**Kick-off: hot-swap tray for 3.5-inch drives**

Our server customer needs a tray that carries one 3.5-inch SAS or SATA drive in a front bay. Technicians swap drives from the cold aisle with the server running, without tools. We plan 200,000 trays a year.

**Drive.** To SFF-8301: up to 147 x 101.6 x 26.1 mm and 0.75 kg, held by its 6-32 side holes. It may be screwed in on the bench.

**Bay (fixed by the customer)**
- Bare metal walls stand 53.9 mm left and 54.9 mm right of the drive's centreline, seen from the front. Tracks 21.2 mm high guide the tray's sides.
- The left wall has a cut-out near its top, 5 mm long, for seating forces. Its front edge lies 15.8 mm ahead of the seated drive's front face.
- Trays stack at 27.5 mm pitch, give or take 0.5 mm.
- Seven spring contacts on the backplane, behind the drive's right edge, bring 3.3 V, ground and a two-wire bus. They touch 2.1 mm behind the drive's rear end.

**Targets**
- Seating takes up to 60 N over the last 7 mm. The hand should give no more than 25 N.
- A 25 N push against a blocked drive does no damage.
- One finger frees the tray within 2.5 mm of travel, at 10 N or less. Opening starts the drive out of its connector and leaves a grip for pulling.
- The closed front stands no more than 25 mm ahead of the drive.
- Empty mass is 100 g at most.
- Static drains to the chassis before the connector mates. The front closes the bay against radio noise, with no vent over 5 mm across.
- Host fans cool a 10 W drive with a 15 K air rise.
- Lights show activity, status (green or amber), "locate" and "do not remove", on 50 mA at most.
- Load-bearing plastics meet UL 94 V-0.

We are a moulding and stamping shop. Our largest press gives 80 t.

## Design

**What the bay leaves us**

The drive is 50.8 mm wide each side of its centreline, so 3.1 mm remains to the left wall and 4.1 mm to the right. Sides, running clearance and any wiring must fit there. The worst load is the hand on a blocked drive, since whatever multiplies the hand also multiplies the abuse.

**Seating 60 N with a light hand**

A fixed handle would ask the full 60 N of the technician, against a limit of 25 N. A jacking screw would cut the force but make every swap slow. I use a lever across the front, turning on an upright pin near the left wall, with a toe that swings into the cut-out.

The hand acts 74.5 mm from the pin and the toe about 11.9 mm, a ratio of 6.3. Hand and toe push the tray the same way, so 60 N needs 60 / 7.3 = 8.2 N at the tip with the lever nearly shut. At the start of the last 7 mm, with the lever about 32° open, the gain is lower and it takes about 12 N. The rest of the 25 N is left for friction and the latch.

The toe's corner runs at 13.8 mm radius and the wall stands 11.4 mm from the pin. The corner therefore leaves the wall √(13.78² − 11.41²) = 7.7 mm behind the pin. Shut, the toe bears 1.8 mm ahead of it, so closing draws the tray in by about 9 mm. The toe is inside the wall after about 40° of swing, and the lever opens to 45°. It is then the handle.

Against a blocked drive, 25 N gives 25 x 6.3, or about 155 N, on the toe. The toe's root is 4.2 mm deep and 5.3 mm high, and 155 N x 2.4 mm bends it with about 24 MPa, or 30 MPa with the notch effect at its 2 mm fillet. PC-ABS yields at about 55 MPa. The pin is the tight spot. I estimate 370 N·mm, and 370 / 0.785 mm³ = 470 MPa in a 2 mm pin. Annealed 304 would bend for good, so the pin is 420 stainless, hardened to 50 HRC, which yields above 1200 MPa.

**A latch that one finger opens**

The finger pushes rearward, but a hook must be freed sideways. A wedge on the button would do it, with sliding friction added to the finger's force. I use a small rocking catch on a second pin, the same piece as the first. The button presses 10.5 mm from the pin and the tooth sits 6.1 mm from it, with 1 mm of bite. It lets go after about 1.7 mm of a 3 mm stroke.

The button spring is estimated at 4 N fitted and 7.3 N pressed. It acts at 9 mm, so the finger feels 3.4 to 6.3 N plus friction. A torsion spring on the lever's pin then swings the lever out for the hand.

**Steel sides with plastic runners**

All-plastic sides would need a separate earth strip. A one-piece steel tray with a floor would earth the drive, but the floor alone weighs 147 x 102.3 x 0.46 mm x 7.9 g/cm³ = 55 g, and the tray would come to about 120 g.

So each side is an L-shaped liner of 0.46 mm half-hard stainless. Its ledge, about 20 mm wide, carries the drive, and the seat is 102.3 mm between the walls. A PC-ABS rail outside it runs in the track: 2 mm thick on the left, 3 mm on the right, where the bay has more room. That leaves 0.3 mm to each wall.

Two bowed springs lanced from each liner stand 1.1 mm proud of the rail, so in the bay they are pressed in by 0.8 mm and centre the tray. The drive's screws seat on bare metal in coined countersinks, because the strip's protective film insulates the inner face.

**Closed to noise, open to air**

Contact fingers could be cut from the liner strip, but at equal length they would be (0.46 / 0.1)³ = 97 times as stiff as fingers of 0.1 mm. A separate shield of full-hard 301 spring strip wraps the bezel instead. Its 19 top fingers reach 28.5 mm above the tray's underside and can flatten to 26.6 mm, just above the drive. At the 27 to 28 mm pitch they are always pressed. Corner fingers touch both side walls.

The fans must move 10 W / (1.2 kg/m³ x 1005 J/kgK x 15 K) = 0.55 l/s. The lever narrows to a 12.4 mm waist, and air passes above and below it to a window in the bezel and 37 hexagonal vents, 3.8 mm across flats. Ring, button and latch take the rest of the front.

**Four signals through one thin cable**

Eight LEDs, each with its own wire from the rear, would need nine conductors. With the controller at the front, the supply and bus need four, and a bought six-way flat cable serves. It is 7 mm wide and 0.3 mm thick and runs in a 0.5 mm channel of the right rail. A contact pad on the right liner's rear tab meets the backplane. Four green LEDs light a ring through a light guide, and two more give status in its centre. A blue one shines through the air slot, and a white one lights the translucent button. The model still shows both boards bare.

**Making 200,000 a year**

At this volume the plastics are injection moulded. Bezel, lever and rails are PC-ABS V0, button and light guide PC V0, and the catch PA6 V0. The bezel is cored from behind and drafted 0.5°, and a slide from above forms both pin holes.

Liners and shield come from progressive dies. I estimate about 70 t for a liner. Strip of 0.55 mm would scale that to about 84 t, over our 80 t. The dies must overbend for springback. Springs are coiled from 301 wire. Flat cable and eight 2.2 mm tapping screws are bought, as are the four drive screws packed with each tray.

**Order on the bench**

1. Solder the cable to both boards and test them.
2. Lay the torsion spring in the lever, put both into the bezel and press in the pin.
3. Add light guide, button and catch, then the second pin.
4. Screw in the indicator board, add the button spring, and snap on the shield with the cable through its window.
5. Screw on the right liner, glue the cable along it, bond the pad to its tab and stake the rail over the cable.
6. Hook and stake the left rail to its liner, and screw that side on.

**Check against the brief**

- Drive fit: met, 102.3 mm seat, holes at 6.35 mm above the ledges.
- Bay fit: met at nominal size, 0.3 mm from each rail to its wall, 20.4 mm rails in 21.2 mm tracks, and the pad's face 2.1 mm behind the drive. The lever's heel swings 0.25 mm from the wall, so it rubs if the tray sits 0.3 mm to the left; it must be cut back.
- Seating travel of 7 mm: met, about 9 mm.
- Hand force of 25 N: to be tested. The connector takes up to about 12 N; springs and friction add to it.
- Blocked drive: to be tested, on the pin and its upper lug first.
- Release: travel met at about 1.7 mm of 2.5 mm; force to be tested.
- Starting the drive out: met. The toe ejects the tray by 4.4 mm, and the hand pulls it through the last 2.6 mm of the connector.
- Front depth of 25 mm: met, 22.7 mm at the button.
- Mass of 100 g: met, 84 g.
- Static: met. The rear bows touch the walls about 100 mm before the tray is home.
- Vents: met, 4.4 mm across corners. Radio noise: to be tested, as the shield is cut away at its upper left corner for the toe, and its right corner has an 8 mm high notch for the cable. Both gaps exceed 5 mm, so metal flaps or gaskets must first narrow them.
- Cooling: to be tested. Only about 5% of the front is open in straight view, because of lever, ring and button. The pressure lost at 0.55 l/s has to be worked out for the host fans; the lever's waist may have to narrow.
- Lights: not shown until LEDs, controller and contact lands are drawn.
- Current: to be tested; the estimate is 0.15 W / 3.3 V = 45 mA.
- V-0: not shown yet. The load-bearing plastics are V-0 grades, but their listing must cover walls down to 1 mm, as beside the slots in the rails. The film on the liners is not covered.
- Press: to be tested, at about 70 t.

One more weak spot is the left ledge, whose last 14 mm is not joined to the wall. I estimate that it bears about 10 N, against the drive's 7.5 N before its screws are in.

design.py (build123d, millimetres) builds the pieces and their assembly, and ends with product, the parts list, where each made piece names the folder of its shop programs. Its other words: bodies: what moves as one, the first standing still; joins: how the copies of a body hold; joints: a tree, each at 0 in the pose drawn; after: joints that move first; holds_by: the pair that keeps a setting, or hand, or load; flexible: thin and springy; stops: copies that meet at the end of a range; followers: pushed along until they touch; springs: their two ends; cables: drawn only; order: each copy with the way it comes from, and how far; show: about six seconds of the product at work; set: formed after fitting; part_of: the larger machine; carries: the load of its use; yearly: how many are made in a year; spec: the ratings, loads, sizes and flows of such a product; turn: leaves its place by turning; tools: tool points with their payload. Part 1 of 2:

FILE: design.py
"""3.5-inch hot-swap drive tray. The tray's origin lies under the middle of the drive's front face."""
from math import cos, radians, sin, tan

from build123d import *


# Drive seat, to SFF-8301: drive 101.6 x 147 x 26.1, 6-32 side holes
SEAT = 51.15  # half width, with room for the film and the widest drive
DRIVE_LENGTH, HOLE_FROM_END, HOLE_PITCH, HOLE_HEIGHT = 147, 28.5, 101.6, 6.35
DRIVE_HOLES = [DRIVE_LENGTH - HOLE_FROM_END - HOLE_PITCH, DRIVE_LENGTH - HOLE_FROM_END]

# Bezel
DRAFT = 0.5
LEFT, RIGHT, FRONT, REAR, HEIGHT = -52, 54.5, -22, -4, 25.5
MID = HEIGHT / 2
WALL, LUG, EDGE_R = 2.2, 3, 1
HOUSING_X, HOUSING_WALL, HOUSING_BACK = 32.5, 1.6, FRONT + 3
WEB_FRONT, WEB_REAR, PIVOT_FLOOR, PIVOT_WALL = -14.5, -13, -9, 3
AIR_X, AIR_Z, NOTCH_Z = (-33, 2.5), (MID - 10.2, MID + 10.2), (MID - 5.3, MID + 5.3)
SIDE_RECESS_X, SIDE_RECESS_Y = RIGHT - 1.5, -12.8
SILL_X, SILL_Y = (AIR_X[0], 10), -17  # the floor is cut back under the lever's waist
PIVOT, LUG_R = (-42.5, -14), 4.7
PIN_D, PIN_HOLE, PIN_LENGTH, PIN_Z = 2, 2.05, 24.8, 0.4
KNURL_D, KNURL_LENGTH = 2.1, 2  # mean diameter: the crests stand at 2.3
PIN_PROFILE = [(0, 0), (PIN_D / 2 - 0.4, 0), (PIN_D / 2, 0.8), (PIN_D / 2, PIN_LENGTH - KNURL_LENGTH - 0.2),
               (KNURL_D / 2, PIN_LENGTH - KNURL_LENGTH), (KNURL_D / 2, PIN_LENGTH - 0.2), (KNURL_D / 2 - 0.2, PIN_LENGTH), (0, PIN_LENGTH)]
SCREW_D, SCREW_LENGTH, PILOT_D, BOSS_D = 2.2, 6.5, 1.7, 4.6
SCREW_HOLE, HEAD_HOLE, LEFT_BOSS_Y = 2.4, 4.8, -10.4
# Each liner has two screws in the flange of its wall, and one further in, in the foot of its ledge
LEFT_SCREWS, LEFT_FOOT_SCREW = [(-47.2, 4.2), (-47.2, 14.3)], (-32.5, 4.2)
RIGHT_SCREWS, RIGHT_FOOT_SCREW = [(48.5, MID - 10), (48.5, MID + 10)], (33.2, 4.2)
LINER_SCREWS = [*LEFT_SCREWS, LEFT_FOOT_SCREW, *RIGHT_SCREWS, RIGHT_FOOT_SCREW]

# Lever, from its pivot at mid height
OPEN = 45
FACE, PLATE, RIM = FRONT - PIVOT[1], 2, 3
HEEL, TIP, HALF, WAIST = LEFT - PIVOT[0], 74.5, 12.5, 6.2
UPPER_EDGE = [(HEEL, HALF), (9.5, HALF), (16, WAIST), (46, WAIST), (53, HALF), (TIP, HALF)]
LEVER_OUTLINE = [(x, -z) for x, z in UPPER_EDGE] + UPPER_EDGE[::-1]
SEAM_X, BEVEL = 69.8, 1.2
KNUCKLE_R, KNUCKLE_Z, RIB_Z = 3.8, (7, 9.5), (3.3, 4.7)  # the ribs join the rim along the waist
RIB_Y, RIB_TAPER = 1.5, (16, 43)  # the ribs are deepest by the pivot
RIB_ROOM, TIE_X, TIE_T = PIVOT[1] + RIB_Y + 1, (-4.7, 9.8), 1.4
TOE = [(HEEL, -2), (-13.7, -1.5), (-13.7, 1), (-5.1, 3.5)]
TOE_Z = (KNUCKLE_Z[0], HALF - 0.2)
TOE_FLOOR = MID + TOE_Z[0] - 0.4  # the bezel's top under the toe
RING_X, WINDOW_D = 14.5, 15.5

# Button, and the rocking catch that it pushes
BUTTON_X, BUTTON_W, BUTTON_H, BUTTON_PROUD = 41.5, 11.8, 16.8, 0.7
STROKE, PLAY, OVERTRAVEL, SKIRT = 3, 0.2, 0.4, 1.3
GROOVE_X, GROOVE_H, LEG_PLAY = (35.6, 46), 1.7, 0.15  # the button's legs run in these grooves
CATCH, CATCH_H, CATCH_TURN = (29.5, -10.6), 6, 17.5
TOOTH_Y, BITE, ARM_Y, PUSH_X, SPRING_X = -6.1, 1, (-4.4, -2.4), 10.5, 9  # from the catch's pin
HUB_R, ARM_END = 2.7, PUSH_X + 1.8
TUNNEL_Z, SHELF_Y = (MID - CATCH_H / 2 - PLAY, MID + CATCH_H / 2 + PLAY), CATCH[1] + HUB_R
HOOK_H, HOOK_X, HOOK_BARB = 5, CATCH[0] + BITE / 2 - PIVOT[0], CATCH[1] + TOOTH_Y + OVERTRAVEL - PIVOT[1]  # from the pivot
HOOK_NECK = HOOK_X - BITE - 0.3
COIL_D, COIL_WIRE, COIL_FREE, COIL_FITTED = 4, 0.45, 12.5, REAR - CATCH[1] - ARM_Y[1]
COIL_HOLE = COIL_D + 1  # in the board
TORSION_WIRE, TORSION_R, TORSION_PITCH, TORSION_SPREAD = 0.5, 1.6, 0.6, 25
TORSION_ANGLE = 6 * 360 + 180 - 2 * TORSION_SPREAD
TORSION_RISE = TORSION_PITCH * TORSION_ANGLE / 360
CRADLE_R, CRADLE_T = TORSION_R + TORSION_WIRE / 2 + 0.15, 1.6
TORSION_LEGS = [(reach - (TORSION_R + TORSION_WIRE / 2) * cos(radians(TORSION_SPREAD))) / sin(radians(TORSION_SPREAD))
                for reach in (PIVOT_FLOOR - PIVOT[1], -FACE - PLATE)]

BOARD_T, BOARD_Y, BOARD_X, BOARD_H = 0.8, -5.8, (-15, 31), 17.5  # x from the ring's centre
# The narrow end lies between the button's legs and over the foot's boss
BOARD_STEP, BOARD_END = (15.5, 18), (-5.8, 7.75)
BOARD_OUTLINE = [(BOARD_X[0], -BOARD_H / 2), (BOARD_STEP[0], -BOARD_H / 2), (BOARD_STEP[0], BOARD_END[0] - 1),
                 (BOARD_STEP[0] + 1, BOARD_END[0]), (BOARD_X[1], BOARD_END[0]), (BOARD_X[1], BOARD_END[1]),
                 (BOARD_STEP[1] + 1, BOARD_END[1]), (BOARD_STEP[1], BOARD_H / 2), (BOARD_X[0], BOARD_H / 2)]
BOARD_SCREWS = [(-9.6, -5.8), (9.6, 5.8)]
GUIDE_R, GUIDE_BORE, GUIDE_FLANGE, LED_R, LED_ANGLES = 7.45, 4.8, 8.4, 6.1, (45, 135, 225, 315)
GUIDE_GAP, GUIDE_TOP, GUIDE_DISC = 2, BOARD_Y - FRONT - 0.2, 2
FLEX_T, FLEX_W, FLEX_Z, FLEX_ENDS = 0.3, 7, 14.2, (42.3, 48.3)
FLEX_WAYS, FLEX_PITCH, CHANNEL_W, CHANNEL_DEPTH = 6, 1, FLEX_W + 0.4, FLEX_T + 0.2

# Liners
LINER_T, LINER_R = 0.46, 0.5
LINER_BEND, LINER_OUT = LINER_T + LINER_R, SEAT + LINER_T
# The drive's screws, 6-32 UNC x 3/16 with undercut 82-degree heads, seat in the liner's coined countersinks and go 3 into the drive.
# They clamp and earth it on bare steel; the rail stays 0.15 clear of their heads.
HOLE_Z, DRIVE_HOLE_D, SINK_D, SINK_ANGLE = LINER_T + HOLE_HEIGHT, 4.5, 4.9, 82
RAIL_HOLE_D, RAIL_SINK_D = 6, 7.4
SINK_RIM = ((RAIL_SINK_D - SINK_D) / 2 - 0.15) / tan(radians(SINK_ANGLE / 2))
FOOT_W, FOOT_H = 9, 7.2
LEDGE_Y, LEDGE_R, LEDGE_SET_BACK, RELIEF, RELIEF_Y = 1.2, 1, 49.8, 1.8, (24, 47)
LEFT_CORNER, RIGHT_CORNER = 125, 141.5  # where wall and ledge part
BOW_ROOTS, BOW_Z, BOW_W, BOW_SLOT, BOW_GAP = (51.5, 112), 5.6, 3, 29, 0.7
BOW_PROUD, BOW_R, BOW_ROOT_R, BOW_TAIL = 1.1, 30, 1, 17
STAKES, STUD_D, DIMPLE_D, DIMPLE_H = [(9.5, BOW_Z), (63, BOW_Z)], 1.8, 3.8, 0.8
REAR_STAKE = (126.5, BOW_Z)  # on the right only, as the left rail's tail is hooked
LEDGE_HOLES, LEDGE_HOLE_D = [(45, 55), (45, 120)], 3.5
TAB_Y, TAB_X, TAB_Z = DRIVE_LENGTH + 0.3, 44, (10.4, 21)
# The contact pad is bonded with insulating film on the tab's stepped end, over two pegs; the step takes the cable, solder and glue
PAD_W, PAD_H, STEP_X, STEP_ANGLE = 7.5, TAB_Z[1] - TAB_Z[0], FLEX_ENDS[1] + 0.2, 30
PAD_X, PAD_Y, PAD_Z = TAB_X + PAD_W / 2, TAB_Y + LINER_T + CHANNEL_DEPTH, sum(TAB_Z) / 2
PEG_D, PEG_H, PEG_HOLE, PEGS = 0.8, 0.25, 0.9, [(TAB_X + 1.35, PAD_Z + way * 3.7) for way in (-1, 1)]


def joggle(rise, angle):
    """The moves that step the liner's strip outward by rise, and the length that they take."""
    across, turn = 2 * LINER_R + LINER_T, radians(angle)
    slope = (rise - across * (1 - cos(turn))) / sin(turn)
    return [(-angle, LINER_R), slope, (angle, LINER_R)], across * sin(turn) + slope * cos(turn)


# Bent sections: straight lengths, and bends as (degrees, inside radius)
STEP_BEND, STEP_LENGTH = joggle(CHANNEL_DEPTH, STEP_ANGLE)
TAB_BEND = [(90, LINER_R), SEAT - LINER_R - STEP_X, *STEP_BEND, STEP_X - STEP_LENGTH - TAB_X]
RIGHT_KEYS, KEY_W, KEY_BEND = [(138, 18, 1), (135, 5.7, -1)], 4, [0.5, (-90, LINER_R), 1]  # y, z, up or down from its root
KEY_WINDOW = (KEY_W + 2 * BOW_GAP, 3.3)  # the lower key is lanced from it
LEFT_KEY, LEFT_KEY_W = (134, 14.3), 3
KEY_LAND, KEY_HOOK = 1, 1.3  # the left key hooks so far over a land in the rail's window
JOG_BEND, JOG_LENGTH = joggle(LINER_T + KEY_LAND + 0.05, 60)
LEFT_KEY_BEND, LAND_Y = [*JOG_BEND, KEY_HOOK + 0.4], LEFT_KEY[0] + JOG_LENGTH + 0.4

# Shield
SHIELD_T, SHIELD_R, SIDE_R = 0.1, 0.6, 0.9
FOLD_R = 4 * SHIELD_T  # the top fingers' fold is as low as the drive's top, so that they flatten to it and spring back
SHIELD_BACK = REAR + SHIELD_T
FINGERS, FINGER_PITCH, FINGER_GAP, FINGER_X = 19, 5.2, 1.2, (-44.5, 51)
FINGER_SLOTS = [sum(FINGER_X) / 2 + (i - FINGERS / 2) * FINGER_PITCH for i in range(1, FINGERS)]
WEB_Z, SLOT_ROOT = (SHIELD_T + SHIELD_R, HEIGHT - SHIELD_R), -15.5
WEB_X, WEB_TOP_X = (LEFT - 0.3 + SIDE_R, SIDE_RECESS_X + 0.2 - SIDE_R), PIVOT[0] - 6
LEFT_FINGER_Z, RIGHT_FINGER_Z = (1.2, TOE_FLOOR - 0.2), (1.2, 20.5)
VENT_AF, VENT_PITCH, VENT_GRID, VENT_X = 3.8, 4.4, (8, 5), -15.5
CABLE_WINDOW = (FLEX_ENDS[0] - 1, -6.5, FLEX_W + 1)  # from x, round the corner to y, height
PAD_WINDOW = (PAD_W + 1.5, PAD_H + 0.6)  # from its upper left corner, for the contact pad to pass; the liner covers it
# A flange under the bezel meets the fingers of the tray below, and its lip snaps over the sill
LIP_X, LIP_Y = (SILL_X[0] + 5, SILL_X[1] - 5), SILL_Y + 0.3
RAMP_X, RAMP_Y, RAMP_Z = (LIP_X[0] - 1, LIP_X[1] + 1), REAR - 2, 1.3
BOTTOM_FLANGE, LIP = [(90, SHIELD_R), REAR - SHIELD_R - LIP_Y], [(90, SHIELD_R), 0.25]
TOP_FINGER = [(90, SHIELD_R), 12.8, (-81.5, FOLD_R), 0.1, (-81.5, FOLD_R), 4.7, (-40, 12), 2.5, (-35, 1.2), 0.4]
RIGHT_FINGER = [(68, SIDE_R), 5.5, (67, 1.5), 0.8]
LEFT_FINGER = [(59, SIDE_R), 3.9, (76, 1), 0.8]

# Rails, and what differs between the two sides
RAIL_Z, BUMP, BUMP_Y = (0.6, 21), 0.6, (24, 46)
FLANGE_Y, LEFT_TOP = SHIELD_BACK + LINER_BEND, TOE_FLOOR - 0.2
WALL_FOOT = [(FLANGE_Y, 0.3), (0.2, 0.3), (0.2, 1.6), (LEDGE_Y, 1.6), (LEDGE_Y, LINER_BEND)]
LEFT_SIDE = dict(
    rail_t=2, bow_angle=12, stakes=STAKES, rail_rear=[(139.5, 3), (139.5, 19.5), (134, RAIL_Z[1])], rail_front=[(-2.8, RAIL_Z[1])],
    ledge=(33, LEFT_CORNER, 139), flange=(43, LEFT_TOP), screws=LEFT_SCREWS, foot_screw=LEFT_FOOT_SCREW,
    wall=WALL_FOOT + [(LEFT_CORNER, LINER_BEND), (LEFT_CORNER, 10), (127.5, 12.8), (LEFT_KEY[0], 12.8), (LEFT_KEY[0], 15.8),
                      (122, 15.8), (118, 10.8), (7, 10.8), (-1.5, LEFT_TOP), (FLANGE_Y, LEFT_TOP)])
RIGHT_SIDE = dict(
    rail_t=3, bow_angle=16, stakes=[*STAKES, REAR_STAKE], rail_rear=[(144, 3), (DRIVE_LENGTH, RAIL_Z[1])],
    rail_front=[(1, RAIL_Z[1]), (-2, 22.5), (SHIELD_BACK + 0.05, 25)],
    ledge=(31.5, RIGHT_CORNER, 143), flange=(38.2, 25.2), screws=RIGHT_SCREWS, foot_screw=RIGHT_FOOT_SCREW,
    wall=WALL_FOOT + [(RIGHT_CORNER, LINER_BEND), (RIGHT_CORNER, 7.5), (144, TAB_Z[0]), (TAB_Y - LINER_R, TAB_Z[0]),
                      (TAB_Y - LINER_R, TAB_Z[1]), (143, TAB_Z[1]), (143, 18), (2, 18), (-1.5, 25.2), (FLANGE_Y, 25.2)])

# The bay is the server maker's own: walls 0.3 off the rails, and a cut-out 5 long for the toe. In it the freed lever springs out 10 at its tip,
# the toe's back ejects the tray by 4.4, and its front draws it in by 9 at 6.3 to 1
BAY_WALL = LINER_OUT + LEFT_SIDE["rail_t"] + 0.3 + PIVOT[0]  # from the pivot
HEEL_SWING = BAY_WALL - 0.25  # the heel turns inside the wall
ON_BASE = (Align.CENTER, Align.CENTER, Align.MIN)


def at_y(y):
    return Plane.XZ.offset(-y)


def draw(sketch, to_y, mode=Mode.ADD, taper=DRAFT):
    """Extrudes a sketch along the mould's pull, with draft."""
    for face in sketch.faces():
        depth = to_y - face.center().Y
        extrude(face if face.normal_at().Y * depth > 0 else -face, abs(depth), taper=taper, mode=mode)


def pad(x0, x1, z0, z1, y0, y1, r=0, mode=Mode.ADD):
    """A drafted block or pocket, full size at y0."""
    with BuildSketch(at_y(y0)) as base, Locations(((x0 + x1) / 2, (z0 + z1) / 2)):
        RectangleRounded(x1 - x0, z1 - z0, r) if r else Rectangle(x1 - x0, z1 - z0)
    draw(base.sketch, y1, mode)


def rib(plan, z0, z1, mode=Mode.ADD):
    """A level rib of that plan, drafted from its front edge."""
    box = plan.bounding_box()
    with BuildPart() as slab:
        extrude(Pos(Z=z0) * plan, z1 - z0, dir=(0, 0, 1))
        pad(box.min.X - 1, box.max.X + 1, z0, z1, box.min.Y, box.max.Y + 1, mode=Mode.INTERSECT)
    add(slab.part, mode=mode)


def strip(plane, start, heading, t, moves, width, hand=1):
    """Bent strip along a centre line in the plane; hand -1 bends the other way."""
    with BuildSketch(plane) as section:
        with BuildLine():
            at, way = Vector(start), Vector(1, 0).rotate(Axis.Z, heading)
            for move in moves:
                edge = JernArc(at, way, move[1] + t / 2, hand * move[0]) if isinstance(move, tuple) else Line(at, at + way * move)
                at, way = edge @ 1, edge % 1
        trace(line_width=t)
    extrude(section.sketch, width, dir=plane.z_dir)

def make_bezel():
    px, py = PIVOT
    low, high, inner = WALL, HEIGHT - WALL, HOUSING_X + HOUSING_WALL
    stop_y = py + ((FACE + RIM) - HEEL * sin(radians(OPEN))) / cos(radians(OPEN))
    with BuildPart() as bezel:
        pad(LEFT, RIGHT, SHIELD_T, HEIGHT, REAR, FRONT, r=1.3)
        fillet(bezel.faces().sort_by(Axis.Y)[0].edges(), EDGE_R)
        fillet(bezel.faces().sort_by(Axis.Y)[-1].edges(), SHIELD_R)
        # Room for the lever: pivot lugs, and the nose that stops its heel
        pad(px - 1, HOUSING_X, -1, HEIGHT + 1, FRONT, py - LUG_R, mode=Mode.SUBTRACT)
        pad(px + 6, HOUSING_X, low, high, FRONT, WEB_FRONT, mode=Mode.SUBTRACT)
        pad(*SILL_X, -1, low + 1, FRONT, SILL_Y, mode=Mode.SUBTRACT)
        with BuildSketch():
            Polygon((LEFT - 1, FRONT), (px, FRONT), (px, py), (px - LUG_R, py), (px - LUG_R - 0.1, PIVOT_FLOOR),
                    (LEFT + 2, PIVOT_FLOOR), (LEFT + 1.9, stop_y + 0.1), (LEFT + 0.5, stop_y - 0.5), (LEFT - 1, stop_y + 1), align=None)
            with Locations(PIVOT):
                Circle(LUG_R, mode=Mode.SUBTRACT)
        extrude(amount=HEIGHT, mode=Mode.SUBTRACT)
        pad(px - 6, px + 7.5, LUG, HEIGHT - LUG, FRONT, PIVOT_FLOOR, mode=Mode.SUBTRACT)
        pad(px + 7, AIR_X[0] + 2, *NOTCH_Z, FRONT, RIB_ROOM, mode=Mode.SUBTRACT)
        with BuildSketch(mode=Mode.PRIVATE) as toe_room:  # a gusset behind it backs the upper lug
            Polygon((LEFT - 1, py), (px - 0.3, py), (px - 0.4, -7.7), (px - 6, -4.9), (px - 6.1, REAR + 1), (LEFT - 1, REAR + 1), align=None)
            with Locations(PIVOT):
                Circle(LUG_R, mode=Mode.SUBTRACT)
        rib(toe_room.sketch, TOE_FLOOR, HEIGHT + 1, Mode.SUBTRACT)
        # Cored from behind, with an air window through the web
        pad(AIR_X[0], HOUSING_X, low, high, REAR, WEB_REAR, mode=Mode.SUBTRACT)
        pad(inner, RIGHT - 3, low, high, REAR, HOUSING_BACK, mode=Mode.SUBTRACT)
        pad(HOUSING_X - 1, inner + 1, low, high, REAR, BOARD_Y, mode=Mode.SUBTRACT)
        pad(HOUSING_X - 1, inner + 1, TUNNEL_Z[0] - 1.6, TUNNEL_Z[1] + 1.6, REAR, SHELF_Y, mode=Mode.SUBTRACT)
        pad(LEFT + 1.7, AIR_X[0] - 2, LEFT_SCREWS[0][1], TOE_FLOOR - 1.8, REAR, PIVOT_FLOOR + PIVOT_WALL, mode=Mode.SUBTRACT)
        pad(px + 3.5, AIR_X[0] - 2, low, high - 1, REAR, PIVOT_FLOOR + PIVOT_WALL, mode=Mode.SUBTRACT)
        pad(AIR_X[0] + 0.5, AIR_X[1], *AIR_Z, WEB_REAR, WEB_FRONT, r=1, mode=Mode.SUBTRACT)
        # Shelves and tunnel of the catch
        for z in (TUNNEL_Z[0] - 1.5, TUNNEL_Z[1]):
            pad(RING_X + 10, inner - 0.3, z, z + 1.5, WEB_REAR, SHELF_Y)
        pad(CATCH[0] - 3.3, inner + 1, *TUNNEL_Z, SHELF_Y, HOUSING_BACK, mode=Mode.SUBTRACT)
        # Sides of the grooves that guide the button's legs
        for x0, x1, bottom in ((inner - 1, GROOVE_X[0], RIGHT_FOOT_SCREW[1] + BOSS_D / 2), (GROOVE_X[1], RIGHT - 2.5, low + GROOVE_H)):
            pad(x0, x1, low - 1, bottom, HOUSING_BACK, REAR)
            pad(x0, x1, high - GROOVE_H, high + 1, HOUSING_BACK, REAR)
        # Screw bosses
        board_screws = [(RING_X + x, MID + z) for x, z in BOARD_SCREWS]
        for x, z in LEFT_SCREWS:
            pad(LEFT + 1, x + BOSS_D / 2, z - BOSS_D / 2, z + BOSS_D / 2, PIVOT_FLOOR + 1, LEFT_BOSS_Y, r=1)
        for places, root, top, depth in ((LEFT_SCREWS, PIVOT_FLOOR + 1, REAR, REAR - LEFT_BOSS_Y), (RIGHT_SCREWS, HOUSING_BACK, REAR, 12),
                                         ([LEFT_FOOT_SCREW], WEB_FRONT, REAR, 8.5), ([RIGHT_FOOT_SCREW], WEB_REAR, REAR, 8.5),
                                         (board_screws, WEB_REAR, BOARD_Y, 7.3)):
            with BuildSketch(at_y(root), mode=Mode.PRIVATE) as bosses, Locations(places):
                Circle(BOSS_D / 2)
            draw(bosses.sketch, top)
            with BuildSketch(at_y(top), mode=Mode.PRIVATE) as pilots, Locations(places):
                Circle(PILOT_D / 2 + 0.05)
            draw(pilots.sketch, top - depth, Mode.SUBTRACT)
        # Seats of light guide and button, way out for the cable
        with BuildSketch(at_y(WEB_REAR)), Locations((RING_X, MID)):
            Circle(GUIDE_R + 0.1)
            Rectangle(GUIDE_FLANGE + 0.1, 2.2, rotation=LED_ANGLES[1], align=(Align.MIN, Align.CENTER))
        extrude(amount=WEB_REAR - WEB_FRONT, mode=Mode.SUBTRACT)
        with BuildSketch(at_y(FRONT)), Locations((BUTTON_X, MID)):
            RectangleRounded(BUTTON_W + 2 * PLAY, BUTTON_H + 2 * PLAY, EDGE_R + PLAY)
        extrude(amount=FRONT - HOUSING_BACK, mode=Mode.SUBTRACT)
        with BuildSketch(at_y(REAR), mode=Mode.PRIVATE) as way, Locations((BUTTON_X, MID)):  # its way is free of the bosses
            RectangleRounded(BUTTON_W + 4 * PLAY, BUTTON_H + 4 * PLAY, EDGE_R + 2 * PLAY)
        draw(way.sketch, HOUSING_BACK, Mode.SUBTRACT)
        pad(RIGHT - 4, RIGHT, FLEX_Z - CABLE_WINDOW[2] / 2, FLEX_Z + CABLE_WINDOW[2] / 2, REAR, BOARD_Y, mode=Mode.SUBTRACT)
        # Right side: the recess of the corner finger and three coring pockets
        with BuildSketch():
            Polygon((SIDE_RECESS_X, SIDE_RECESS_Y), (RIGHT, SIDE_RECESS_Y), (RIGHT, REAR), (SIDE_RECESS_X - SHIELD_R, REAR),
                    (SIDE_RECESS_X, REAR - SHIELD_R), align=None)
        extrude(amount=HEIGHT, mode=Mode.SUBTRACT)
        with BuildSketch(Plane.YZ.offset(SIDE_RECESS_X)):
            with Locations((SIDE_RECESS_Y - 2, MID - 7), (SIDE_RECESS_Y - 2, MID + 7)):
                Rectangle(5, 4.5)
            with Locations((SIDE_RECESS_Y - 3, MID)):
                Rectangle(3, 3)
        extrude(amount=RIGHT - SIDE_RECESS_X, mode=Mode.SUBTRACT)
        with BuildSketch(Plane.YZ.offset(RAMP_X[0])):  # lead-in for the shield's lip
            Polygon((RAMP_Y, SHIELD_T), (REAR, SHIELD_T), (REAR, RAMP_Z), align=None)
        extrude(amount=RAMP_X[1] - RAMP_X[0], mode=Mode.SUBTRACT)
        # Through holes of both pins, which the shield covers at both ends
        with BuildSketch(), Locations(PIVOT, CATCH):
            Circle(PIN_HOLE / 2)
        extrude(amount=HEIGHT, mode=Mode.SUBTRACT)
    return bezel.part


def make_lever():
    root, back, ring, stop = FACE + PLATE, FACE + RIM, RING_X - PIVOT[0], WEB_FRONT - PIVOT[1]
    with BuildPart() as lever:
        with BuildSketch(at_y(back), mode=Mode.PRIVATE) as outline:
            Polygon(*LEVER_OUTLINE, align=None)
            fillet(outline.vertices(), 1.2)
        draw(outline.sketch, FACE)
        fillet(lever.faces().sort_by(Axis.Y)[0].edges(), EDGE_R)
        with BuildSketch(at_y(FACE), mode=Mode.PRIVATE) as waist:
            Polygon(*UPPER_EDGE[1:5], align=None)
            offset(amount=BEVEL, kind=Kind.INTERSECTION)
            mirror(about=Plane.XZ)
        draw(waist.sketch, FACE + 1.5 * BEVEL, Mode.SUBTRACT, taper=45)
        with BuildSketch():
            Rectangle(2 * HEEL_SWING, 2 * HEEL_SWING, align=Align.MAX)
            Circle(HEEL_SWING, mode=Mode.SUBTRACT)
        extrude(amount=HEIGHT, both=True, mode=Mode.SUBTRACT)
        with BuildSketch(at_y(back)):
            Polygon(*LEVER_OUTLINE, align=None)
            offset(amount=-1.6, kind=Kind.INTERSECTION)
        extrude(amount=RIM - PLATE, mode=Mode.SUBTRACT)
        # Knuckles, two ribs to the window's collar, and two ties that box them in
        with BuildSketch(mode=Mode.PRIVATE) as knuckle:
            foot = (2 * KNUCKLE_R - root) * tan(radians(30))
            Polygon((-foot, root), (foot, root), (0, 2 * KNUCKLE_R), align=None)
            fillet(knuckle.vertices().sort_by(Axis.Y)[-1], KNUCKLE_R)
            Polygon((HEEL + 1, root), (TIE_X[1] + TIE_T + 0.4, root), (TIE_X[1] + TIE_T + 0.2, stop - 0.4), (6.8, stop - 0.4), (2, 3), (0, back),
                    (HEEL + 1, back), align=None)
        with BuildSketch(mode=Mode.PRIVATE) as beam:
            add(knuckle.sketch)
            Polygon((0, root), (ring, root), (ring, stop - 0.4), (RIB_TAPER[1], stop - 0.4), (RIB_TAPER[0], RIB_Y), (0, RIB_Y + 1), align=None)
        for plan, (z0, z1) in ((knuckle.sketch, KNUCKLE_Z), (beam.sketch, RIB_Z)):
            rib(plan, z0, z1)
            rib(plan, -z1, -z0)
        for x in TIE_X:
            pad(x, x + TIE_T, -KNUCKLE_Z[1] + 1, KNUCKLE_Z[1] - 1, root, stop - 0.4)
        # Cradle that holds the spring's coil on the axis until the pin is in, and keeps its leg beside the upper rib
        with BuildSketch(mode=Mode.PRIVATE) as cradle:
            Polygon((TIE_X[0] + 0.5, root), (TIE_X[1] + 0.5, root), (TIE_X[1] + 0.5, root + 1.5), (CRADLE_R + 1.3, 1), (-CRADLE_R - 1.3, 1),
                    (TIE_X[0] + 0.5, stop - 0.8), align=None)
            SlotCenterPoint((0, CRADLE_R), (0, 0), 2 * CRADLE_R, mode=Mode.SUBTRACT)
        rib(cradle.sketch, -CRADLE_T / 2, CRADLE_T / 2)
        with BuildSketch(at_y(root), mode=Mode.PRIVATE) as collar, Locations((ring, 0)):
            Circle(WINDOW_D / 2 + 1.7)
        draw(collar.sketch, stop, taper=1)
        # Cam toe, which bears in the bay's cut-out
        with BuildSketch(mode=Mode.PRIVATE) as toe:
            Polygon(*TOE[::-1], (HEEL, back), (HEEL + 1, back), (HEEL + 1, root), (0, root), (0, 0), (-LUG_R - 0.3, 0), align=None)
            fillet(toe.vertices().sort_by_distance(TOE[0])[0], 2)
            Circle(LUG_R + 0.3, mode=Mode.SUBTRACT)
        rib(toe.sketch, *TOE_Z)
        with BuildSketch(mode=Mode.PRIVATE) as fill:
            Polygon((HEEL + 1, root), (0, root), (0, 1), TOE[3], (HEEL + 1, 0), align=None)
        rib(fill.sketch, TOE_Z[0], KNUCKLE_Z[1])
        # Hook with a lead-in
        with BuildSketch(mode=Mode.PRIVATE) as hook:
            neck, barb = HOOK_NECK, HOOK_BARB
            Polygon((neck - 2.2, root), (TIP - 1, root), (TIP - 1, back), (neck, back), (neck, barb), (HOOK_X, barb),
                    (HOOK_X, barb + 0.6), (HOOK_X - 1.2, barb + 2.7), (neck - 2, barb + 2.7), align=None)
        rib(hook.sketch, -HOOK_H / 2, HOOK_H / 2)
        # Window of the activity ring, flared so that it swings off the light guide
        with BuildSketch(at_y(stop), mode=Mode.PRIVATE) as window, Locations((ring, 0)):
            Circle(WINDOW_D / 2 + (stop - FACE) * tan(radians(3)))
        draw(window.sketch, FACE, Mode.SUBTRACT, taper=3)
        # Label field and the seam near the tip
        with BuildSketch(at_y(FACE)) as label, Locations((2, 0)):
            Rectangle(14.5, 16)
            chamfer(label.vertices().group_by(Axis.X)[-1], 2.5)
            Circle(2.8, mode=Mode.SUBTRACT)
            Circle(1.9)
        extrude(amount=-0.3, mode=Mode.SUBTRACT)
        with BuildSketch(Plane.YZ.offset(SEAM_X)), Locations((back, 0)):
            Rectangle(2 * RIM, 2 * HALF)
            RectangleRounded(2 * RIM - 0.7, 2 * HALF - 0.7, 0.7, mode=Mode.SUBTRACT)
            Rectangle(RIM, 2 * HALF, align=(Align.MIN, Align.CENTER), mode=Mode.SUBTRACT)
        extrude(amount=0.25, both=True, mode=Mode.SUBTRACT)
        Cylinder(PIN_D / 2 + 0.1, HEIGHT, mode=Mode.SUBTRACT)
    return lever.part


def make_button():
    """Origin: the middle of the shoulder that rests behind the bezel's front wall."""
    w, h, face = BUTTON_W / 2, BUTTON_H / 2, FRONT - BUTTON_PROUD - HOUSING_BACK
    push, tip = CATCH[0] + PUSH_X - BUTTON_X, REAR - STROKE - HOUSING_BACK
    gap = LEG_PLAY - tip * tan(radians(DRAFT))  # the legs flare with the draft of their grooves
    left, right, top = GROOVE_X[0] + gap - BUTTON_X, GROOVE_X[1] - gap - BUTTON_X, MID - WALL - LEG_PLAY
    with BuildPart() as button:
        # Shoulders, and two legs that guide it and end its stroke on the shield
        pad(left, right, -top, top, tip, 0)
        pad(-BUTTON_W, BUTTON_W, SKIRT - top, top - SKIRT, tip, 1.5, mode=Mode.SUBTRACT)
        pad(-BUTTON_W, BUTTON_W, SKIRT - h, h - SKIRT, 1.5, 0, mode=Mode.SUBTRACT)
        pad(-w, w, -h, h, 0, face, r=EDGE_R)
        fillet(button.faces().sort_by(Axis.Y)[0].edges(), 0.6)
        pad(SKIRT - w, w - SKIRT, SKIRT - h, h - SKIRT, 0, face + 1.5, r=0.4, mode=Mode.SUBTRACT)
        # Rib that pushes the catch
        pad(push - 0.6, push + 0.6, 0.9 - h, h - 0.9, face + 1, CATCH[1] + ARM_Y[0] - HOUSING_BACK)
        fillet(button.edges().filter_by(Axis.Z).filter_by_position(Axis.Y, 3, 5), 0.45)
    return button.part


def make_catch():
    # Bell crank: the button presses the arm back, and the tooth swings off the lever's hook
    tip = -BITE / 2
    with BuildPart() as catch:
        with BuildSketch():
            Polygon((tip, TOOTH_Y), (tip, TOOTH_Y - 0.5), (tip + 1.4, TOOTH_Y - 1.9), (3.2, TOOTH_Y - 1.9), (3.2, ARM_Y[0] - 0.5),
                    (3.7, ARM_Y[0]), (ARM_END, ARM_Y[0]), (ARM_END, ARM_Y[1]), (5.2, ARM_Y[1]), (1.7, 1.7), (0, 0), (0, -2), (1, -3),
                    (1, TOOTH_Y), align=None)
        extrude(amount=CATCH_H / 2, taper=DRAFT)
        Cone(HUB_R, HUB_R - 0.05, CATCH_H / 2, align=ON_BASE)
        mirror(about=Plane.XY)
        with Locations((SPRING_X, ARM_Y[1] - 0.5, 0)):
            Cone(1.4, 1.2, 2, rotation=(-90, 0, 0), align=ON_BASE)
        Cylinder(PIN_D / 2 + 0.1, CATCH_H, mode=Mode.SUBTRACT)
    return catch.part


def guide_gaps():
    """Air gaps that keep the ring's four lights apart"""
    with BuildPart() as gaps:
        with BuildSketch(), PolarLocations(GUIDE_R - 1, 4, 45):
            Rectangle(6, GUIDE_GAP)
        extrude(amount=GUIDE_TOP - GUIDE_DISC, taper=1)
    return gaps.part


def make_light_guide():
    """Stands on the board: four legs each lead one LED's light to its segment of the ring, and the post leads the status light."""
    top, under, seat = GUIDE_TOP, GUIDE_TOP - GUIDE_DISC, BOARD_Y - WEB_REAR
    with BuildPart() as guide:
        with BuildSketch(Plane.XZ):
            Polygon((0, 1.2), (1.5, 1.2), (1.7, under), (GUIDE_BORE - 0.2, under), (GUIDE_BORE, 0), (GUIDE_R - 0.1, 0),
                    (GUIDE_R, seat - 1.3), (GUIDE_FLANGE, seat - 1.3), (GUIDE_FLANGE, seat), (GUIDE_R, seat),
                    (GUIDE_R - 0.15, top), (0, top), align=None)
        revolve(axis=Axis.Z)
        fillet(guide.edges().sort_by(Axis.Z)[-1], 0.4)
        add(guide_gaps(), mode=Mode.SUBTRACT)
        with Locations((0, GUIDE_FLANGE - 1, seat)):  # key
            Box(2, 1.6, 1.3, align=ON_BASE)
        with PolarLocations(LED_R, 4):  # room for the LEDs
            Box(4.4, 3.4, 2.4, mode=Mode.SUBTRACT)
        with BuildSketch(Plane.XY.offset(top)):  # four ring segments
            Circle(6.1)
            Circle(4.6, mode=Mode.SUBTRACT)
            with PolarLocations(0, 2, 45, angular_range=180):
                Rectangle(2 * GUIDE_R, 1, mode=Mode.SUBTRACT)
        extrude(amount=-0.25, mode=Mode.SUBTRACT)
    return guide.part


def vent_places():
    columns, rows = VENT_GRID
    return [(VENT_X + (i - (columns - j % 2 - 1) / 2) * VENT_PITCH, MID + (j - (rows - 1) / 2) * VENT_PITCH * sin(radians(60)))
            for j in range(rows) for i in range(columns - j % 2)][1:]  # the left foot takes the first place


def shield_web():
    (x0, x1), (low, high) = WEB_X, WEB_Z
    (side_low, left_high), right_high = LEFT_FINGER_Z, RIGHT_FINGER_Z[1]
    return [(x0, side_low), (FINGER_X[0], side_low), (FINGER_X[0], low), (FINGER_X[1], low), (FINGER_X[1], side_low), (x1, side_low),
            (x1, right_high), (FINGER_X[1], right_high), (FINGER_X[1], high), (FINGER_X[0], high), (FINGER_X[0], high - 0.5),
            (WEB_TOP_X, high - 0.5), (WEB_TOP_X, left_high), (x0, left_high)]


def make_shield():
    y, across, width = REAR + SHIELD_T / 2, Plane.YZ.offset(FINGER_X[0]), FINGER_X[1] - FINGER_X[0]
    x0, y0, height = CABLE_WINDOW
    with BuildPart() as shield:
        with BuildSketch(at_y(SHIELD_BACK)):
            Polygon(*shield_web(), align=None)
            with Locations(vent_places()):
                RegularPolygon(VENT_AF / 2, 6, major_radius=False, rotation=30, mode=Mode.SUBTRACT)
            with Locations(LINER_SCREWS):
                Circle(SCREW_HOLE / 2, mode=Mode.SUBTRACT)
            with Locations([(RING_X + x, MID + z) for x, z in BOARD_SCREWS]):
                Circle(HEAD_HOLE / 2, mode=Mode.SUBTRACT)
            with Locations((x0, FLEX_Z + height / 2)):
                Rectangle(*PAD_WINDOW, align=(Align.MIN, Align.MAX), mode=Mode.SUBTRACT)
        extrude(amount=SHIELD_T)
        strip(across, (y, WEB_Z[1]), 90, SHIELD_T, TOP_FINGER, width)
        strip(across, (y, WEB_Z[0]), 270, SHIELD_T, BOTTOM_FLANGE, width, hand=-1)
        strip(Plane.YZ.offset(LIP_X[0]), (LIP_Y, SHIELD_T / 2), 180, SHIELD_T, LIP, LIP_X[1] - LIP_X[0], hand=-1)
        for x, heading, moves, (z0, z1), hand in ((WEB_X[0], 180, LEFT_FINGER, LEFT_FINGER_Z, 1), (WEB_X[1], 0, RIGHT_FINGER, RIGHT_FINGER_Z, -1)):
            strip(Plane.XY.offset(z0), (x, y), heading, SHIELD_T, moves, z1 - z0, hand)
        with BuildSketch(Plane.YZ) as slot:
            Polygon((FRONT, HEIGHT - 1), (SLOT_ROOT, HEIGHT - 1), (SLOT_ROOT, HEIGHT + 0.25), (1, HEIGHT + 0.25), (1, HEIGHT + 5),
                    (FRONT, HEIGHT + 5), align=None)
        gap = extrude(amount=FINGER_GAP / 2, both=True, mode=Mode.PRIVATE)
        with Locations([(x, 0) for x in FINGER_SLOTS]):
            add(gap, mode=Mode.SUBTRACT)
        with Locations((x0, y0, FLEX_Z)):
            Box(RIGHT - x0, -y0, height, align=(Align.MIN, Align.MIN, Align.CENTER), mode=Mode.SUBTRACT)
    return shield.part


def bow(side):
    """A side spring's section, forward from its root: up a ramp through the rail, over an arc and back into its window."""
    angle = side["bow_angle"]
    rise = side["rail_t"] + BOW_PROUD - (BOW_ROOT_R + BOW_R + LINER_T) * (1 - cos(radians(angle)))
    return [(-angle, BOW_ROOT_R), rise / sin(radians(angle)), (angle + BOW_TAIL, BOW_R)]


def ledge_outline(side):
    """The ledge runs forward to its foot, so that it braces the side against the bezel"""
    (ledge_x, corner_end, ledge_end), tangent = side["ledge"], SEAT - LINER_R
    x0, x1 = (abs(side["foot_screw"][0]) + way * FOOT_W / 2 for way in (-1, 1))
    return [(ledge_x, ledge_end), (ledge_x, 8), (x0, FLANGE_Y + 1), (x0, FLANGE_Y), (x1, FLANGE_Y), (x1, FLANGE_Y + 1), (x1 + 4, LEDGE_Y),
            (tangent, LEDGE_Y), (tangent, corner_end), (LEDGE_SET_BACK, corner_end), (LEDGE_SET_BACK, ledge_end)]

def liner(side):
    """Drawn as a right-hand liner; the blue protective film comes on the strip."""
    corner_end, (flange_x, flange_top), t = side["ledge"][1], side["flange"], LINER_T
    screws = [(abs(x), z) for x, z in (side["foot_screw"], *side["screws"])]
    x, corner, tangent = SEAT + t / 2, (90, LINER_R), SEAT - LINER_R
    with BuildPart() as sheet:
        with BuildSketch(Plane.YZ.offset(SEAT)):
            Polygon(*side["wall"], align=None)
            with Locations([(y, BOW_Z) for y in BOW_ROOTS]):
                Rectangle(BOW_SLOT, BOW_W + 2 * BOW_GAP, align=(Align.MAX, Align.CENTER), mode=Mode.SUBTRACT)
        extrude(amount=t)
        with Locations(Plane.YZ.offset(LINER_OUT)), Locations([(y, HOLE_Z) for y in DRIVE_HOLES]):
            CounterSinkHole(DRIVE_HOLE_D / 2, SINK_D / 2, t, SINK_ANGLE)
        with BuildSketch() as ledge:
            Polygon(*ledge_outline(side), align=None)
            fillet(ledge.vertices().group_by(Axis.Y)[-1], LEDGE_R)
        extrude(amount=t)
        strip(at_y(corner_end), (tangent, t / 2), 0, t, [corner], corner_end - LEDGE_Y)
        with Locations((SEAT, sum(RELIEF_Y) / 2, 0)):  # relief at the rail's lower bump
            Box(2 * RELIEF, RELIEF_Y[1] - RELIEF_Y[0], 2 * RELIEF, mode=Mode.SUBTRACT)
        for y in BOW_ROOTS:
            strip(Plane.XY.offset(BOW_Z - BOW_W / 2), (x, y), 270, t, bow(side), BOW_W, hand=-1)
        # Front flange and foot, screwed to the bezel over the shield
        strip(Plane.XY.offset(WALL_FOOT[0][1]), (x, FLANGE_Y), 270, t, [corner, tangent - flange_x], flange_top - WALL_FOOT[0][1], hand=-1)
        strip(Plane.YZ.offset(screws[0][0] - FOOT_W / 2), (FLANGE_Y, t / 2), 180, t, [corner, FOOT_H - LINER_BEND], FOOT_W, hand=-1)
        with BuildSketch(at_y(FLANGE_Y)), Locations(screws):
            Circle(SCREW_HOLE / 2)
        extrude(amount=LINER_BEND, mode=Mode.SUBTRACT)
        # Dimples that sink the rail's stake heads below the seat
        for face, mode in ((LINER_OUT, Mode.ADD), (SEAT, Mode.SUBTRACT)):
            with Locations(Plane.YZ.offset(face)), Locations(side["stakes"]):
                Cone(DIMPLE_D / 2 + DIMPLE_H, DIMPLE_D / 2, DIMPLE_H, align=ON_BASE, mode=mode)
        with Locations(Plane.YZ.offset(SEAT)), Locations(side["stakes"]):
            Cylinder(STUD_D / 2 + 0.1, 4, mode=Mode.SUBTRACT)
    return sheet.part


def make_left_liner():
    y, z = LEFT_KEY
    with BuildPart() as sheet:
        add(liner(LEFT_SIDE))
        strip(Plane.XY.offset(z - LEFT_KEY_W / 2), (SEAT + LINER_T / 2, y), 90, LINER_T, LEFT_KEY_BEND, LEFT_KEY_W)
        mirror(about=Plane.YZ, mode=Mode.REPLACE)
    return sheet.part


def make_right_liner():
    x = SEAT + LINER_T / 2
    with BuildPart() as sheet:
        add(liner(RIGHT_SIDE))
        with BuildSketch(Plane.YZ.offset(SEAT)), Locations(RIGHT_KEYS[1][:2]):
            Rectangle(*KEY_WINDOW, align=(Align.CENTER, Align.MAX))
        extrude(amount=LINER_T, mode=Mode.SUBTRACT)
        for y, z, way in RIGHT_KEYS:
            strip(at_y(y + KEY_W / 2), (x, z), way * 90, LINER_T, KEY_BEND, KEY_W, hand=way)
        # Rear tab that carries the contact pad
        strip(Plane.XY.offset(TAB_Z[0]), (x, TAB_Y - LINER_R), 90, LINER_T, TAB_BEND, TAB_Z[1] - TAB_Z[0])
        for y, mode in ((PAD_Y, Mode.ADD), (PAD_Y - LINER_T, Mode.SUBTRACT)):  # half-sheared pegs
            with BuildSketch(at_y(y)), Locations(PEGS):
                Circle(PEG_D / 2)
            extrude(amount=-PEG_H, mode=mode)
        with Locations(LEDGE_HOLES):
            Cylinder(LEDGE_HOLE_D / 2, 2 * LINER_BEND, mode=Mode.SUBTRACT)
    return sheet.part


def rail(side, staked):
    """Drawn as a right-hand rail, its studs staked or as moulded."""
    (low, high), (y0, y1), t = RAIL_Z, BUMP_Y, side["rail_t"]
    inner, outer, end = Plane.YZ.offset(LINER_OUT), LINER_OUT + t, max(y for y, _ in side["rail_rear"])
    with BuildPart() as bar:
        with BuildSketch(inner):
            with BuildLine():
                Polyline((y1, low), (105, low), *side["rail_rear"], (y1, high))
                Polyline((y0, high), *side["rail_front"], (side["rail_front"][-1][0], 4), (5, low), (y0, low))
                for z, way in ((low, -1), (high, 1)):
                    ThreePointArc((y0, z), ((y0 + y1) / 2, z + way * BUMP), (y1, z))
            make_face()
        extrude(amount=t, taper=1)
        with BuildSketch(inner):
            for z, way in ((low, -1), (high, 1)):  # slots that let the bumps spring in the bay's track
                with BuildLine(mode=Mode.PRIVATE):
                    arc = ThreePointArc((y0 + 1.5, z - way * 1.4), ((y0 + y1) / 2, z - way * 0.95), (y1 - 1.5, z - way * 1.4))
                SlotArc(arc, 1)
            with Locations([(y - BOW_SLOT / 2, BOW_Z) for y in BOW_ROOTS]):
                RectangleRounded(BOW_SLOT, BOW_W + 1, 0.4)
        extrude(amount=t, mode=Mode.SUBTRACT)
        with Locations(inner.offset(SINK_RIM)), Locations([(y, HOLE_Z) for y in DRIVE_HOLES]):
            CounterSinkHole(RAIL_HOLE_D / 2, RAIL_SINK_D / 2, t, SINK_ANGLE)
        with BuildSketch():  # lead-in
            Polygon((outer, end - 8), (outer, end), (outer - 0.5, end), align=None)
        extrude(amount=HEIGHT, mode=Mode.SUBTRACT)
        with Locations(inner), Locations(side["stakes"]):
            on = (Align.CENTER, Align.CENTER, Align.MAX)
            Cone(DIMPLE_D / 2 + DIMPLE_H + 0.15, DIMPLE_D / 2 + 0.15, DIMPLE_H, align=ON_BASE, mode=Mode.SUBTRACT)
            head = DIMPLE_H - 0.05
            with Locations((0, 0, DIMPLE_H)):
                Cylinder(STUD_D / 2, LINER_T + (0 if staked else 4 * head), align=on)
            if staked:
                with Locations((0, 0, DIMPLE_H - LINER_T)):
                    Cylinder(STUD_D, head, align=on)
    return bar.part


def make_left_rail(staked=True):
    with BuildPart() as bar:
        add(rail(LEFT_SIDE, staked))
        # The key's window, and the recess over its land
        start = LEFT_KEY[0] - KEY_HOOK - 0.4
        for depth, end in ((0, LAND_Y), (KEY_LAND, LAND_Y + KEY_HOOK + 0.4)):
            with BuildSketch(Plane.YZ.offset(LINER_OUT + depth)), Locations((start, LEFT_KEY[1])):
                RectangleRounded(end - start, LEFT_KEY_W + 0.6, 0.4, align=(Align.MIN, Align.CENTER))
            extrude(amount=LEFT_SIDE["rail_t"], mode=Mode.SUBTRACT)
        mirror(about=Plane.YZ, mode=Mode.REPLACE)
    return bar.part


def make_right_rail(staked=True):
    inner = Plane.YZ.offset(LINER_OUT)
    with BuildPart() as bar:
        add(rail(RIGHT_SIDE, staked))
        with BuildSketch(inner):
            with Locations([(y, z + way * 1.3) for y, z, way in RIGHT_KEYS]):
                RectangleRounded(8, 1.3, 0.4)
            with Locations((SHIELD_BACK, FLEX_Z - 1)):  # window over the cable
                RectangleRounded(24.5, 9.4, 0.5)
        extrude(amount=RIGHT_SIDE["rail_t"], mode=Mode.SUBTRACT)
        with BuildSketch(inner), Locations((0, FLEX_Z)):  # cable channel
            Rectangle(DRIVE_LENGTH, CHANNEL_W, align=(Align.MIN, Align.CENTER))
        extrude(amount=CHANNEL_DEPTH, mode=Mode.SUBTRACT)
    return bar.part


def make_indicator_board():
    # Origin at the ring's centre
    with BuildPart() as board:
        with BuildSketch():
            Polygon(*BOARD_OUTLINE, align=None)
            with Locations(BOARD_SCREWS):
                Circle(SCREW_HOLE / 2, mode=Mode.SUBTRACT)
            with Locations((CATCH[0] + SPRING_X - RING_X, 0)):
                Circle(COIL_HOLE / 2, mode=Mode.SUBTRACT)
        extrude(amount=BOARD_T)
    return board.part


def make_contact_pad():
    with BuildPart() as board:
        with BuildSketch():
            Rectangle(PAD_W, PAD_H)
            with Locations([(x - PAD_X, PAD_Z - z) for x, z in PEGS]):
                Circle(PEG_HOLE / 2, mode=Mode.SUBTRACT)
        extrude(amount=BOARD_T)
    return board.part


def make_flat_cable():
    r, y0, y1 = LINER_BEND, BOARD_Y + BOARD_T, PAD_Y - FLEX_T
    bend_x = LINER_OUT - r
    lead, turn, foot, crest = 0.8, 34, 2.5, 7  # its slack bulges into the rail's window
    slack = [lead, (-turn, foot), (2 * turn, crest), (-turn, foot)]
    run = y1 - y0 - FLEX_T - 2 * r - lead - 2 * (foot + crest + FLEX_T) * sin(radians(turn))
    moves = [bend_x - FLEX_ENDS[0], (90, r), *slack, run, (90, r), bend_x - FLEX_ENDS[1]]
    with BuildPart() as cable:
        strip(Plane.XY.offset(FLEX_Z - FLEX_W / 2), (FLEX_ENDS[0], y0 + FLEX_T / 2), 0, FLEX_T, moves, FLEX_W)
    return cable.part


def torsion_path():
    with BuildLine() as wire:
        coil = Helix(TORSION_PITCH, TORSION_RISE, TORSION_R, center=(0, 0, -TORSION_RISE / 2))
        for end, length, angle in zip((0, 1), (-TORSION_LEGS[0], TORSION_LEGS[1]), (0, TORSION_ANGLE)):
            leg = Vector(0, length).rotate(Axis.Z, angle)
            Spline(coil @ end, coil @ end + leg, tangents=(coil % end * length, leg))
    return wire.wire().rotate(Axis.Z, 90 + TORSION_SPREAD)


def make_lever_spring():
    path = torsion_path()
    with BuildPart() as spring:
        with BuildSketch(Plane(path @ 0, z_dir=path % 0)):
            Circle(TORSION_WIRE / 2)
        sweep(path=path, is_frenet=True)
    return spring.part


def make_button_spring():
    # The coil's envelope, between the shield and the catch's arm
    with BuildPart() as spring:
        with BuildSketch():
            Circle(COIL_D / 2)
            Circle(COIL_D / 2 - COIL_WIRE, mode=Mode.SUBTRACT)
        extrude(amount=COIL_FITTED)
    return spring.part


def make_pin():
    with BuildPart() as pin:
        with BuildSketch(Plane.XZ):
            Polygon(*PIN_PROFILE, align=None)
        revolve(axis=Axis.Z)
    return pin.part


def make_screw():
    r = SCREW_D / 2
    with BuildPart() as screw:
        with BuildSketch(Plane.XZ):
            Polygon((0, -SCREW_LENGTH), (0.2, -SCREW_LENGTH), (r, 1.8 - SCREW_LENGTH), (r, 0), (2.1, 0), (2.1, 1), (1.4, 1.8), (0, 1.8), align=None)
        revolve(axis=Axis.Z)
        with Locations((0, 0, 1.8)), PolarLocations(0, 2, angular_range=180):
            Box(2, 0.5, 2, mode=Mode.SUBTRACT)
    return screw.part


if __name__ == "__main__":
    FORWARD, REARWARD = (90, 0, 0), (-90, 0, 0)
    pin, screw = make_pin(), make_screw()
    assembly = Compound(children=[
        Location() * make_bezel(),  # Bezel-1
        Location((*PIVOT, MID)) * make_lever(),  # Lever-1
        Location((*PIVOT, MID)) * make_lever_spring(),  # Lever spring-1
        Location((BUTTON_X, HOUSING_BACK, MID)) * make_button(),  # Button-1
        Location((*CATCH, MID)) * make_catch(),  # Catch-1
        Location((CATCH[0] + SPRING_X, REAR, MID), FORWARD) * make_button_spring(),  # Button spring-1
        *[Location((*place, PIN_Z)) * pin for place in (PIVOT, CATCH)],  # Pin
        Location((RING_X, BOARD_Y, MID), (90, 0, LED_ANGLES[0])) * make_light_guide(),  # Light guide-1
        Location((RING_X, BOARD_Y + BOARD_T, MID), FORWARD) * make_indicator_board(),  # Indicator board-1
        Location() * make_shield(),  # EMI shield-1
        Location() * make_left_liner(),  # Left liner-1
        Location() * make_right_liner(),  # Right liner-1
        Location() * make_left_rail(),  # Left rail-1
        Location() * make_right_rail(),  # Right rail-1
        Location() * make_flat_cable(),  # Flat cable-1
        Location((PAD_X, PAD_Y, PAD_Z), REARWARD) * make_contact_pad(),  # Contact pad-1
        *[Location((RING_X + x, BOARD_Y + BOARD_T, MID + z), REARWARD) * screw for x, z in BOARD_SCREWS],  # Screw
        *[Location((x, SHIELD_BACK + LINER_T, z), REARWARD) * screw for x, z in LINER_SCREWS],  # Screw
    ])

BLACK = {"material": "PC-ABS V0", "finish": "#2b2b2e plastic"}
LINER = {"material": "stainless steel 304", "temper": "half-hard", "finish": "stainless steel", "inside": "#1488d0 plastic"}
BEHIND, ABOVE = {"from": [0, 1, 0], "travel": 30}, {"from": [0, 0, 1], "travel": 30}
# The course of the conductors inside the flat cable, from the indicator board to the contact pad: places and headings
board_y, rail_x, tab_y = BOARD_Y + BOARD_T + FLEX_T / 2, LINER_OUT + FLEX_T / 2, PAD_Y - FLEX_T / 2
course = [((FLEX_ENDS[0] + 1.5, board_y), (1, 0)), ((SEAT - LINER_R, board_y), (1, 0)), ((rail_x, -3.4), (0, 1)),
          ((rail_x + 1.7, 2.55), (0, 1)), ((rail_x, 8), (0, 1)), ((rail_x, tab_y - LINER_BEND - FLEX_T / 2), (0, 1)),
          ((SEAT - LINER_R, tab_y), (-1, 0)), ((FLEX_ENDS[1] + 1.1, tab_y), (-1, 0))]
ways = [FLEX_Z + (i - (FLEX_WAYS - 1) / 2) * FLEX_PITCH for i in range(FLEX_WAYS)]
spring_tips = [Vector(*PIVOT, MID) + torsion_path() @ end for end in (0, 1)]
product = {
    "name": "3.5-inch hot-swap drive tray",
    "yearly": 200000,
    "pieces": {
        "Bezel": {"folder": "bezel", **BLACK},
        "Lever": {"folder": "lever", **BLACK},
        "Left rail": {"folder": "left_rail", "set": True, **BLACK},
        "Right rail": {"folder": "right_rail", "set": True, **BLACK},
        # Button and light guide are tinted and let the LEDs' light through; their finishes give only the colour
        "Button": {"folder": "button", "material": "PC V0", "finish": "#a83a66 plastic"},
        "Catch": {"folder": "catch", "material": "PA6 V0", "finish": "black plastic"},
        "Light guide": {"folder": "light_guide", "material": "PC V0", "finish": "#3c3c42 plastic"},
        "EMI shield": {"folder": "emi_shield", "material": "stainless spring steel 301", "finish": "stainless steel", "flexible": True},
        "Left liner": {"folder": "left_liner", **LINER},
        "Right liner": {"folder": "right_liner", **LINER},
        "Lever spring": {"folder": "lever_spring", "material": "stainless spring steel 301", "finish": "stainless steel"},
        "Button spring": {"folder": "button_spring", "material": "stainless spring steel 301", "finish": "stainless steel"},
        "Indicator board": {"folder": "indicator_board", "material": "FR4"},
        "Contact pad": {"folder": "contact_pad", "material": "FR4"},
        "Flat cable": {"bought": "polyimide flat flexible cable, 6 ways at 1.0, 165.5 long, ends bared 2.5, 30 V 1 A", "finish": "#e0953c plastic",
                       "material": "PET", "grams": 0.4, "flexible": True},
        # Hardened and tempered to 50 HRC (yield over 1200 MPa): a blocked drive bends the lever's pin with 475 MPa
        "Pin": {"folder": "pin", "material": "stainless steel 420", "finish": "stainless steel"},
        "Screw": {"bought": "TAPPING 2.2x6.5"},
    },
    "bodies": {"frame": ["Bezel-1"], "lever": ["Lever-1"], "button": ["Button-1"], "catch": ["Catch-1"]},
    "joins": [["Pin-1", "Bezel-1", "press"], ["Pin-2", "Bezel-1", "press"], ["EMI shield-1", "Bezel-1", "snap"],
              ["Left rail-1", "Left liner-1", "stake"], ["Right rail-1", "Right liner-1", "stake"],
              ["Flat cable-1", "Indicator board-1", "solder"], ["Flat cable-1", "Contact pad-1", "solder"],
              ["Flat cable-1", "Right liner-1", "glue"], ["Contact pad-1", "Right liner-1", "glue"]],
    "joints": [
        {"name": "button", "type": "slide", "on": "frame", "moves": "button", "at": [BUTTON_X, FRONT, MID], "axis": [0, 1, 0], "range": [0, STROKE]},
        {"name": "catch", "type": "hinge", "on": "frame", "moves": "catch", "at": [*CATCH, MID], "axis": [0, 0, 1], "range": [0, CATCH_TURN]},
        {"name": "lever", "type": "hinge", "on": "frame", "moves": "lever", "at": [*PIVOT, MID], "axis": [0, 0, -1], "range": [0, OPEN],
         "after": {"button": STROKE}, "holds_by": ["Catch-1", "Lever-1"]}],
    "stops": [{"joint": "button", "at": 0, "between": ["Button-1", "Bezel-1"]},
              {"joint": "button", "at": STROKE, "between": ["Button-1", "EMI shield-1"]},
              {"joint": "lever", "at": 0, "between": ["Lever-1", "Bezel-1"]},
              {"joint": "lever", "at": OPEN, "between": ["Lever-1", "Bezel-1"]}],
    "followers": [{"joint": "catch", "between": ["Catch-1", "Button-1", "Lever-1"], "toward": -1}],
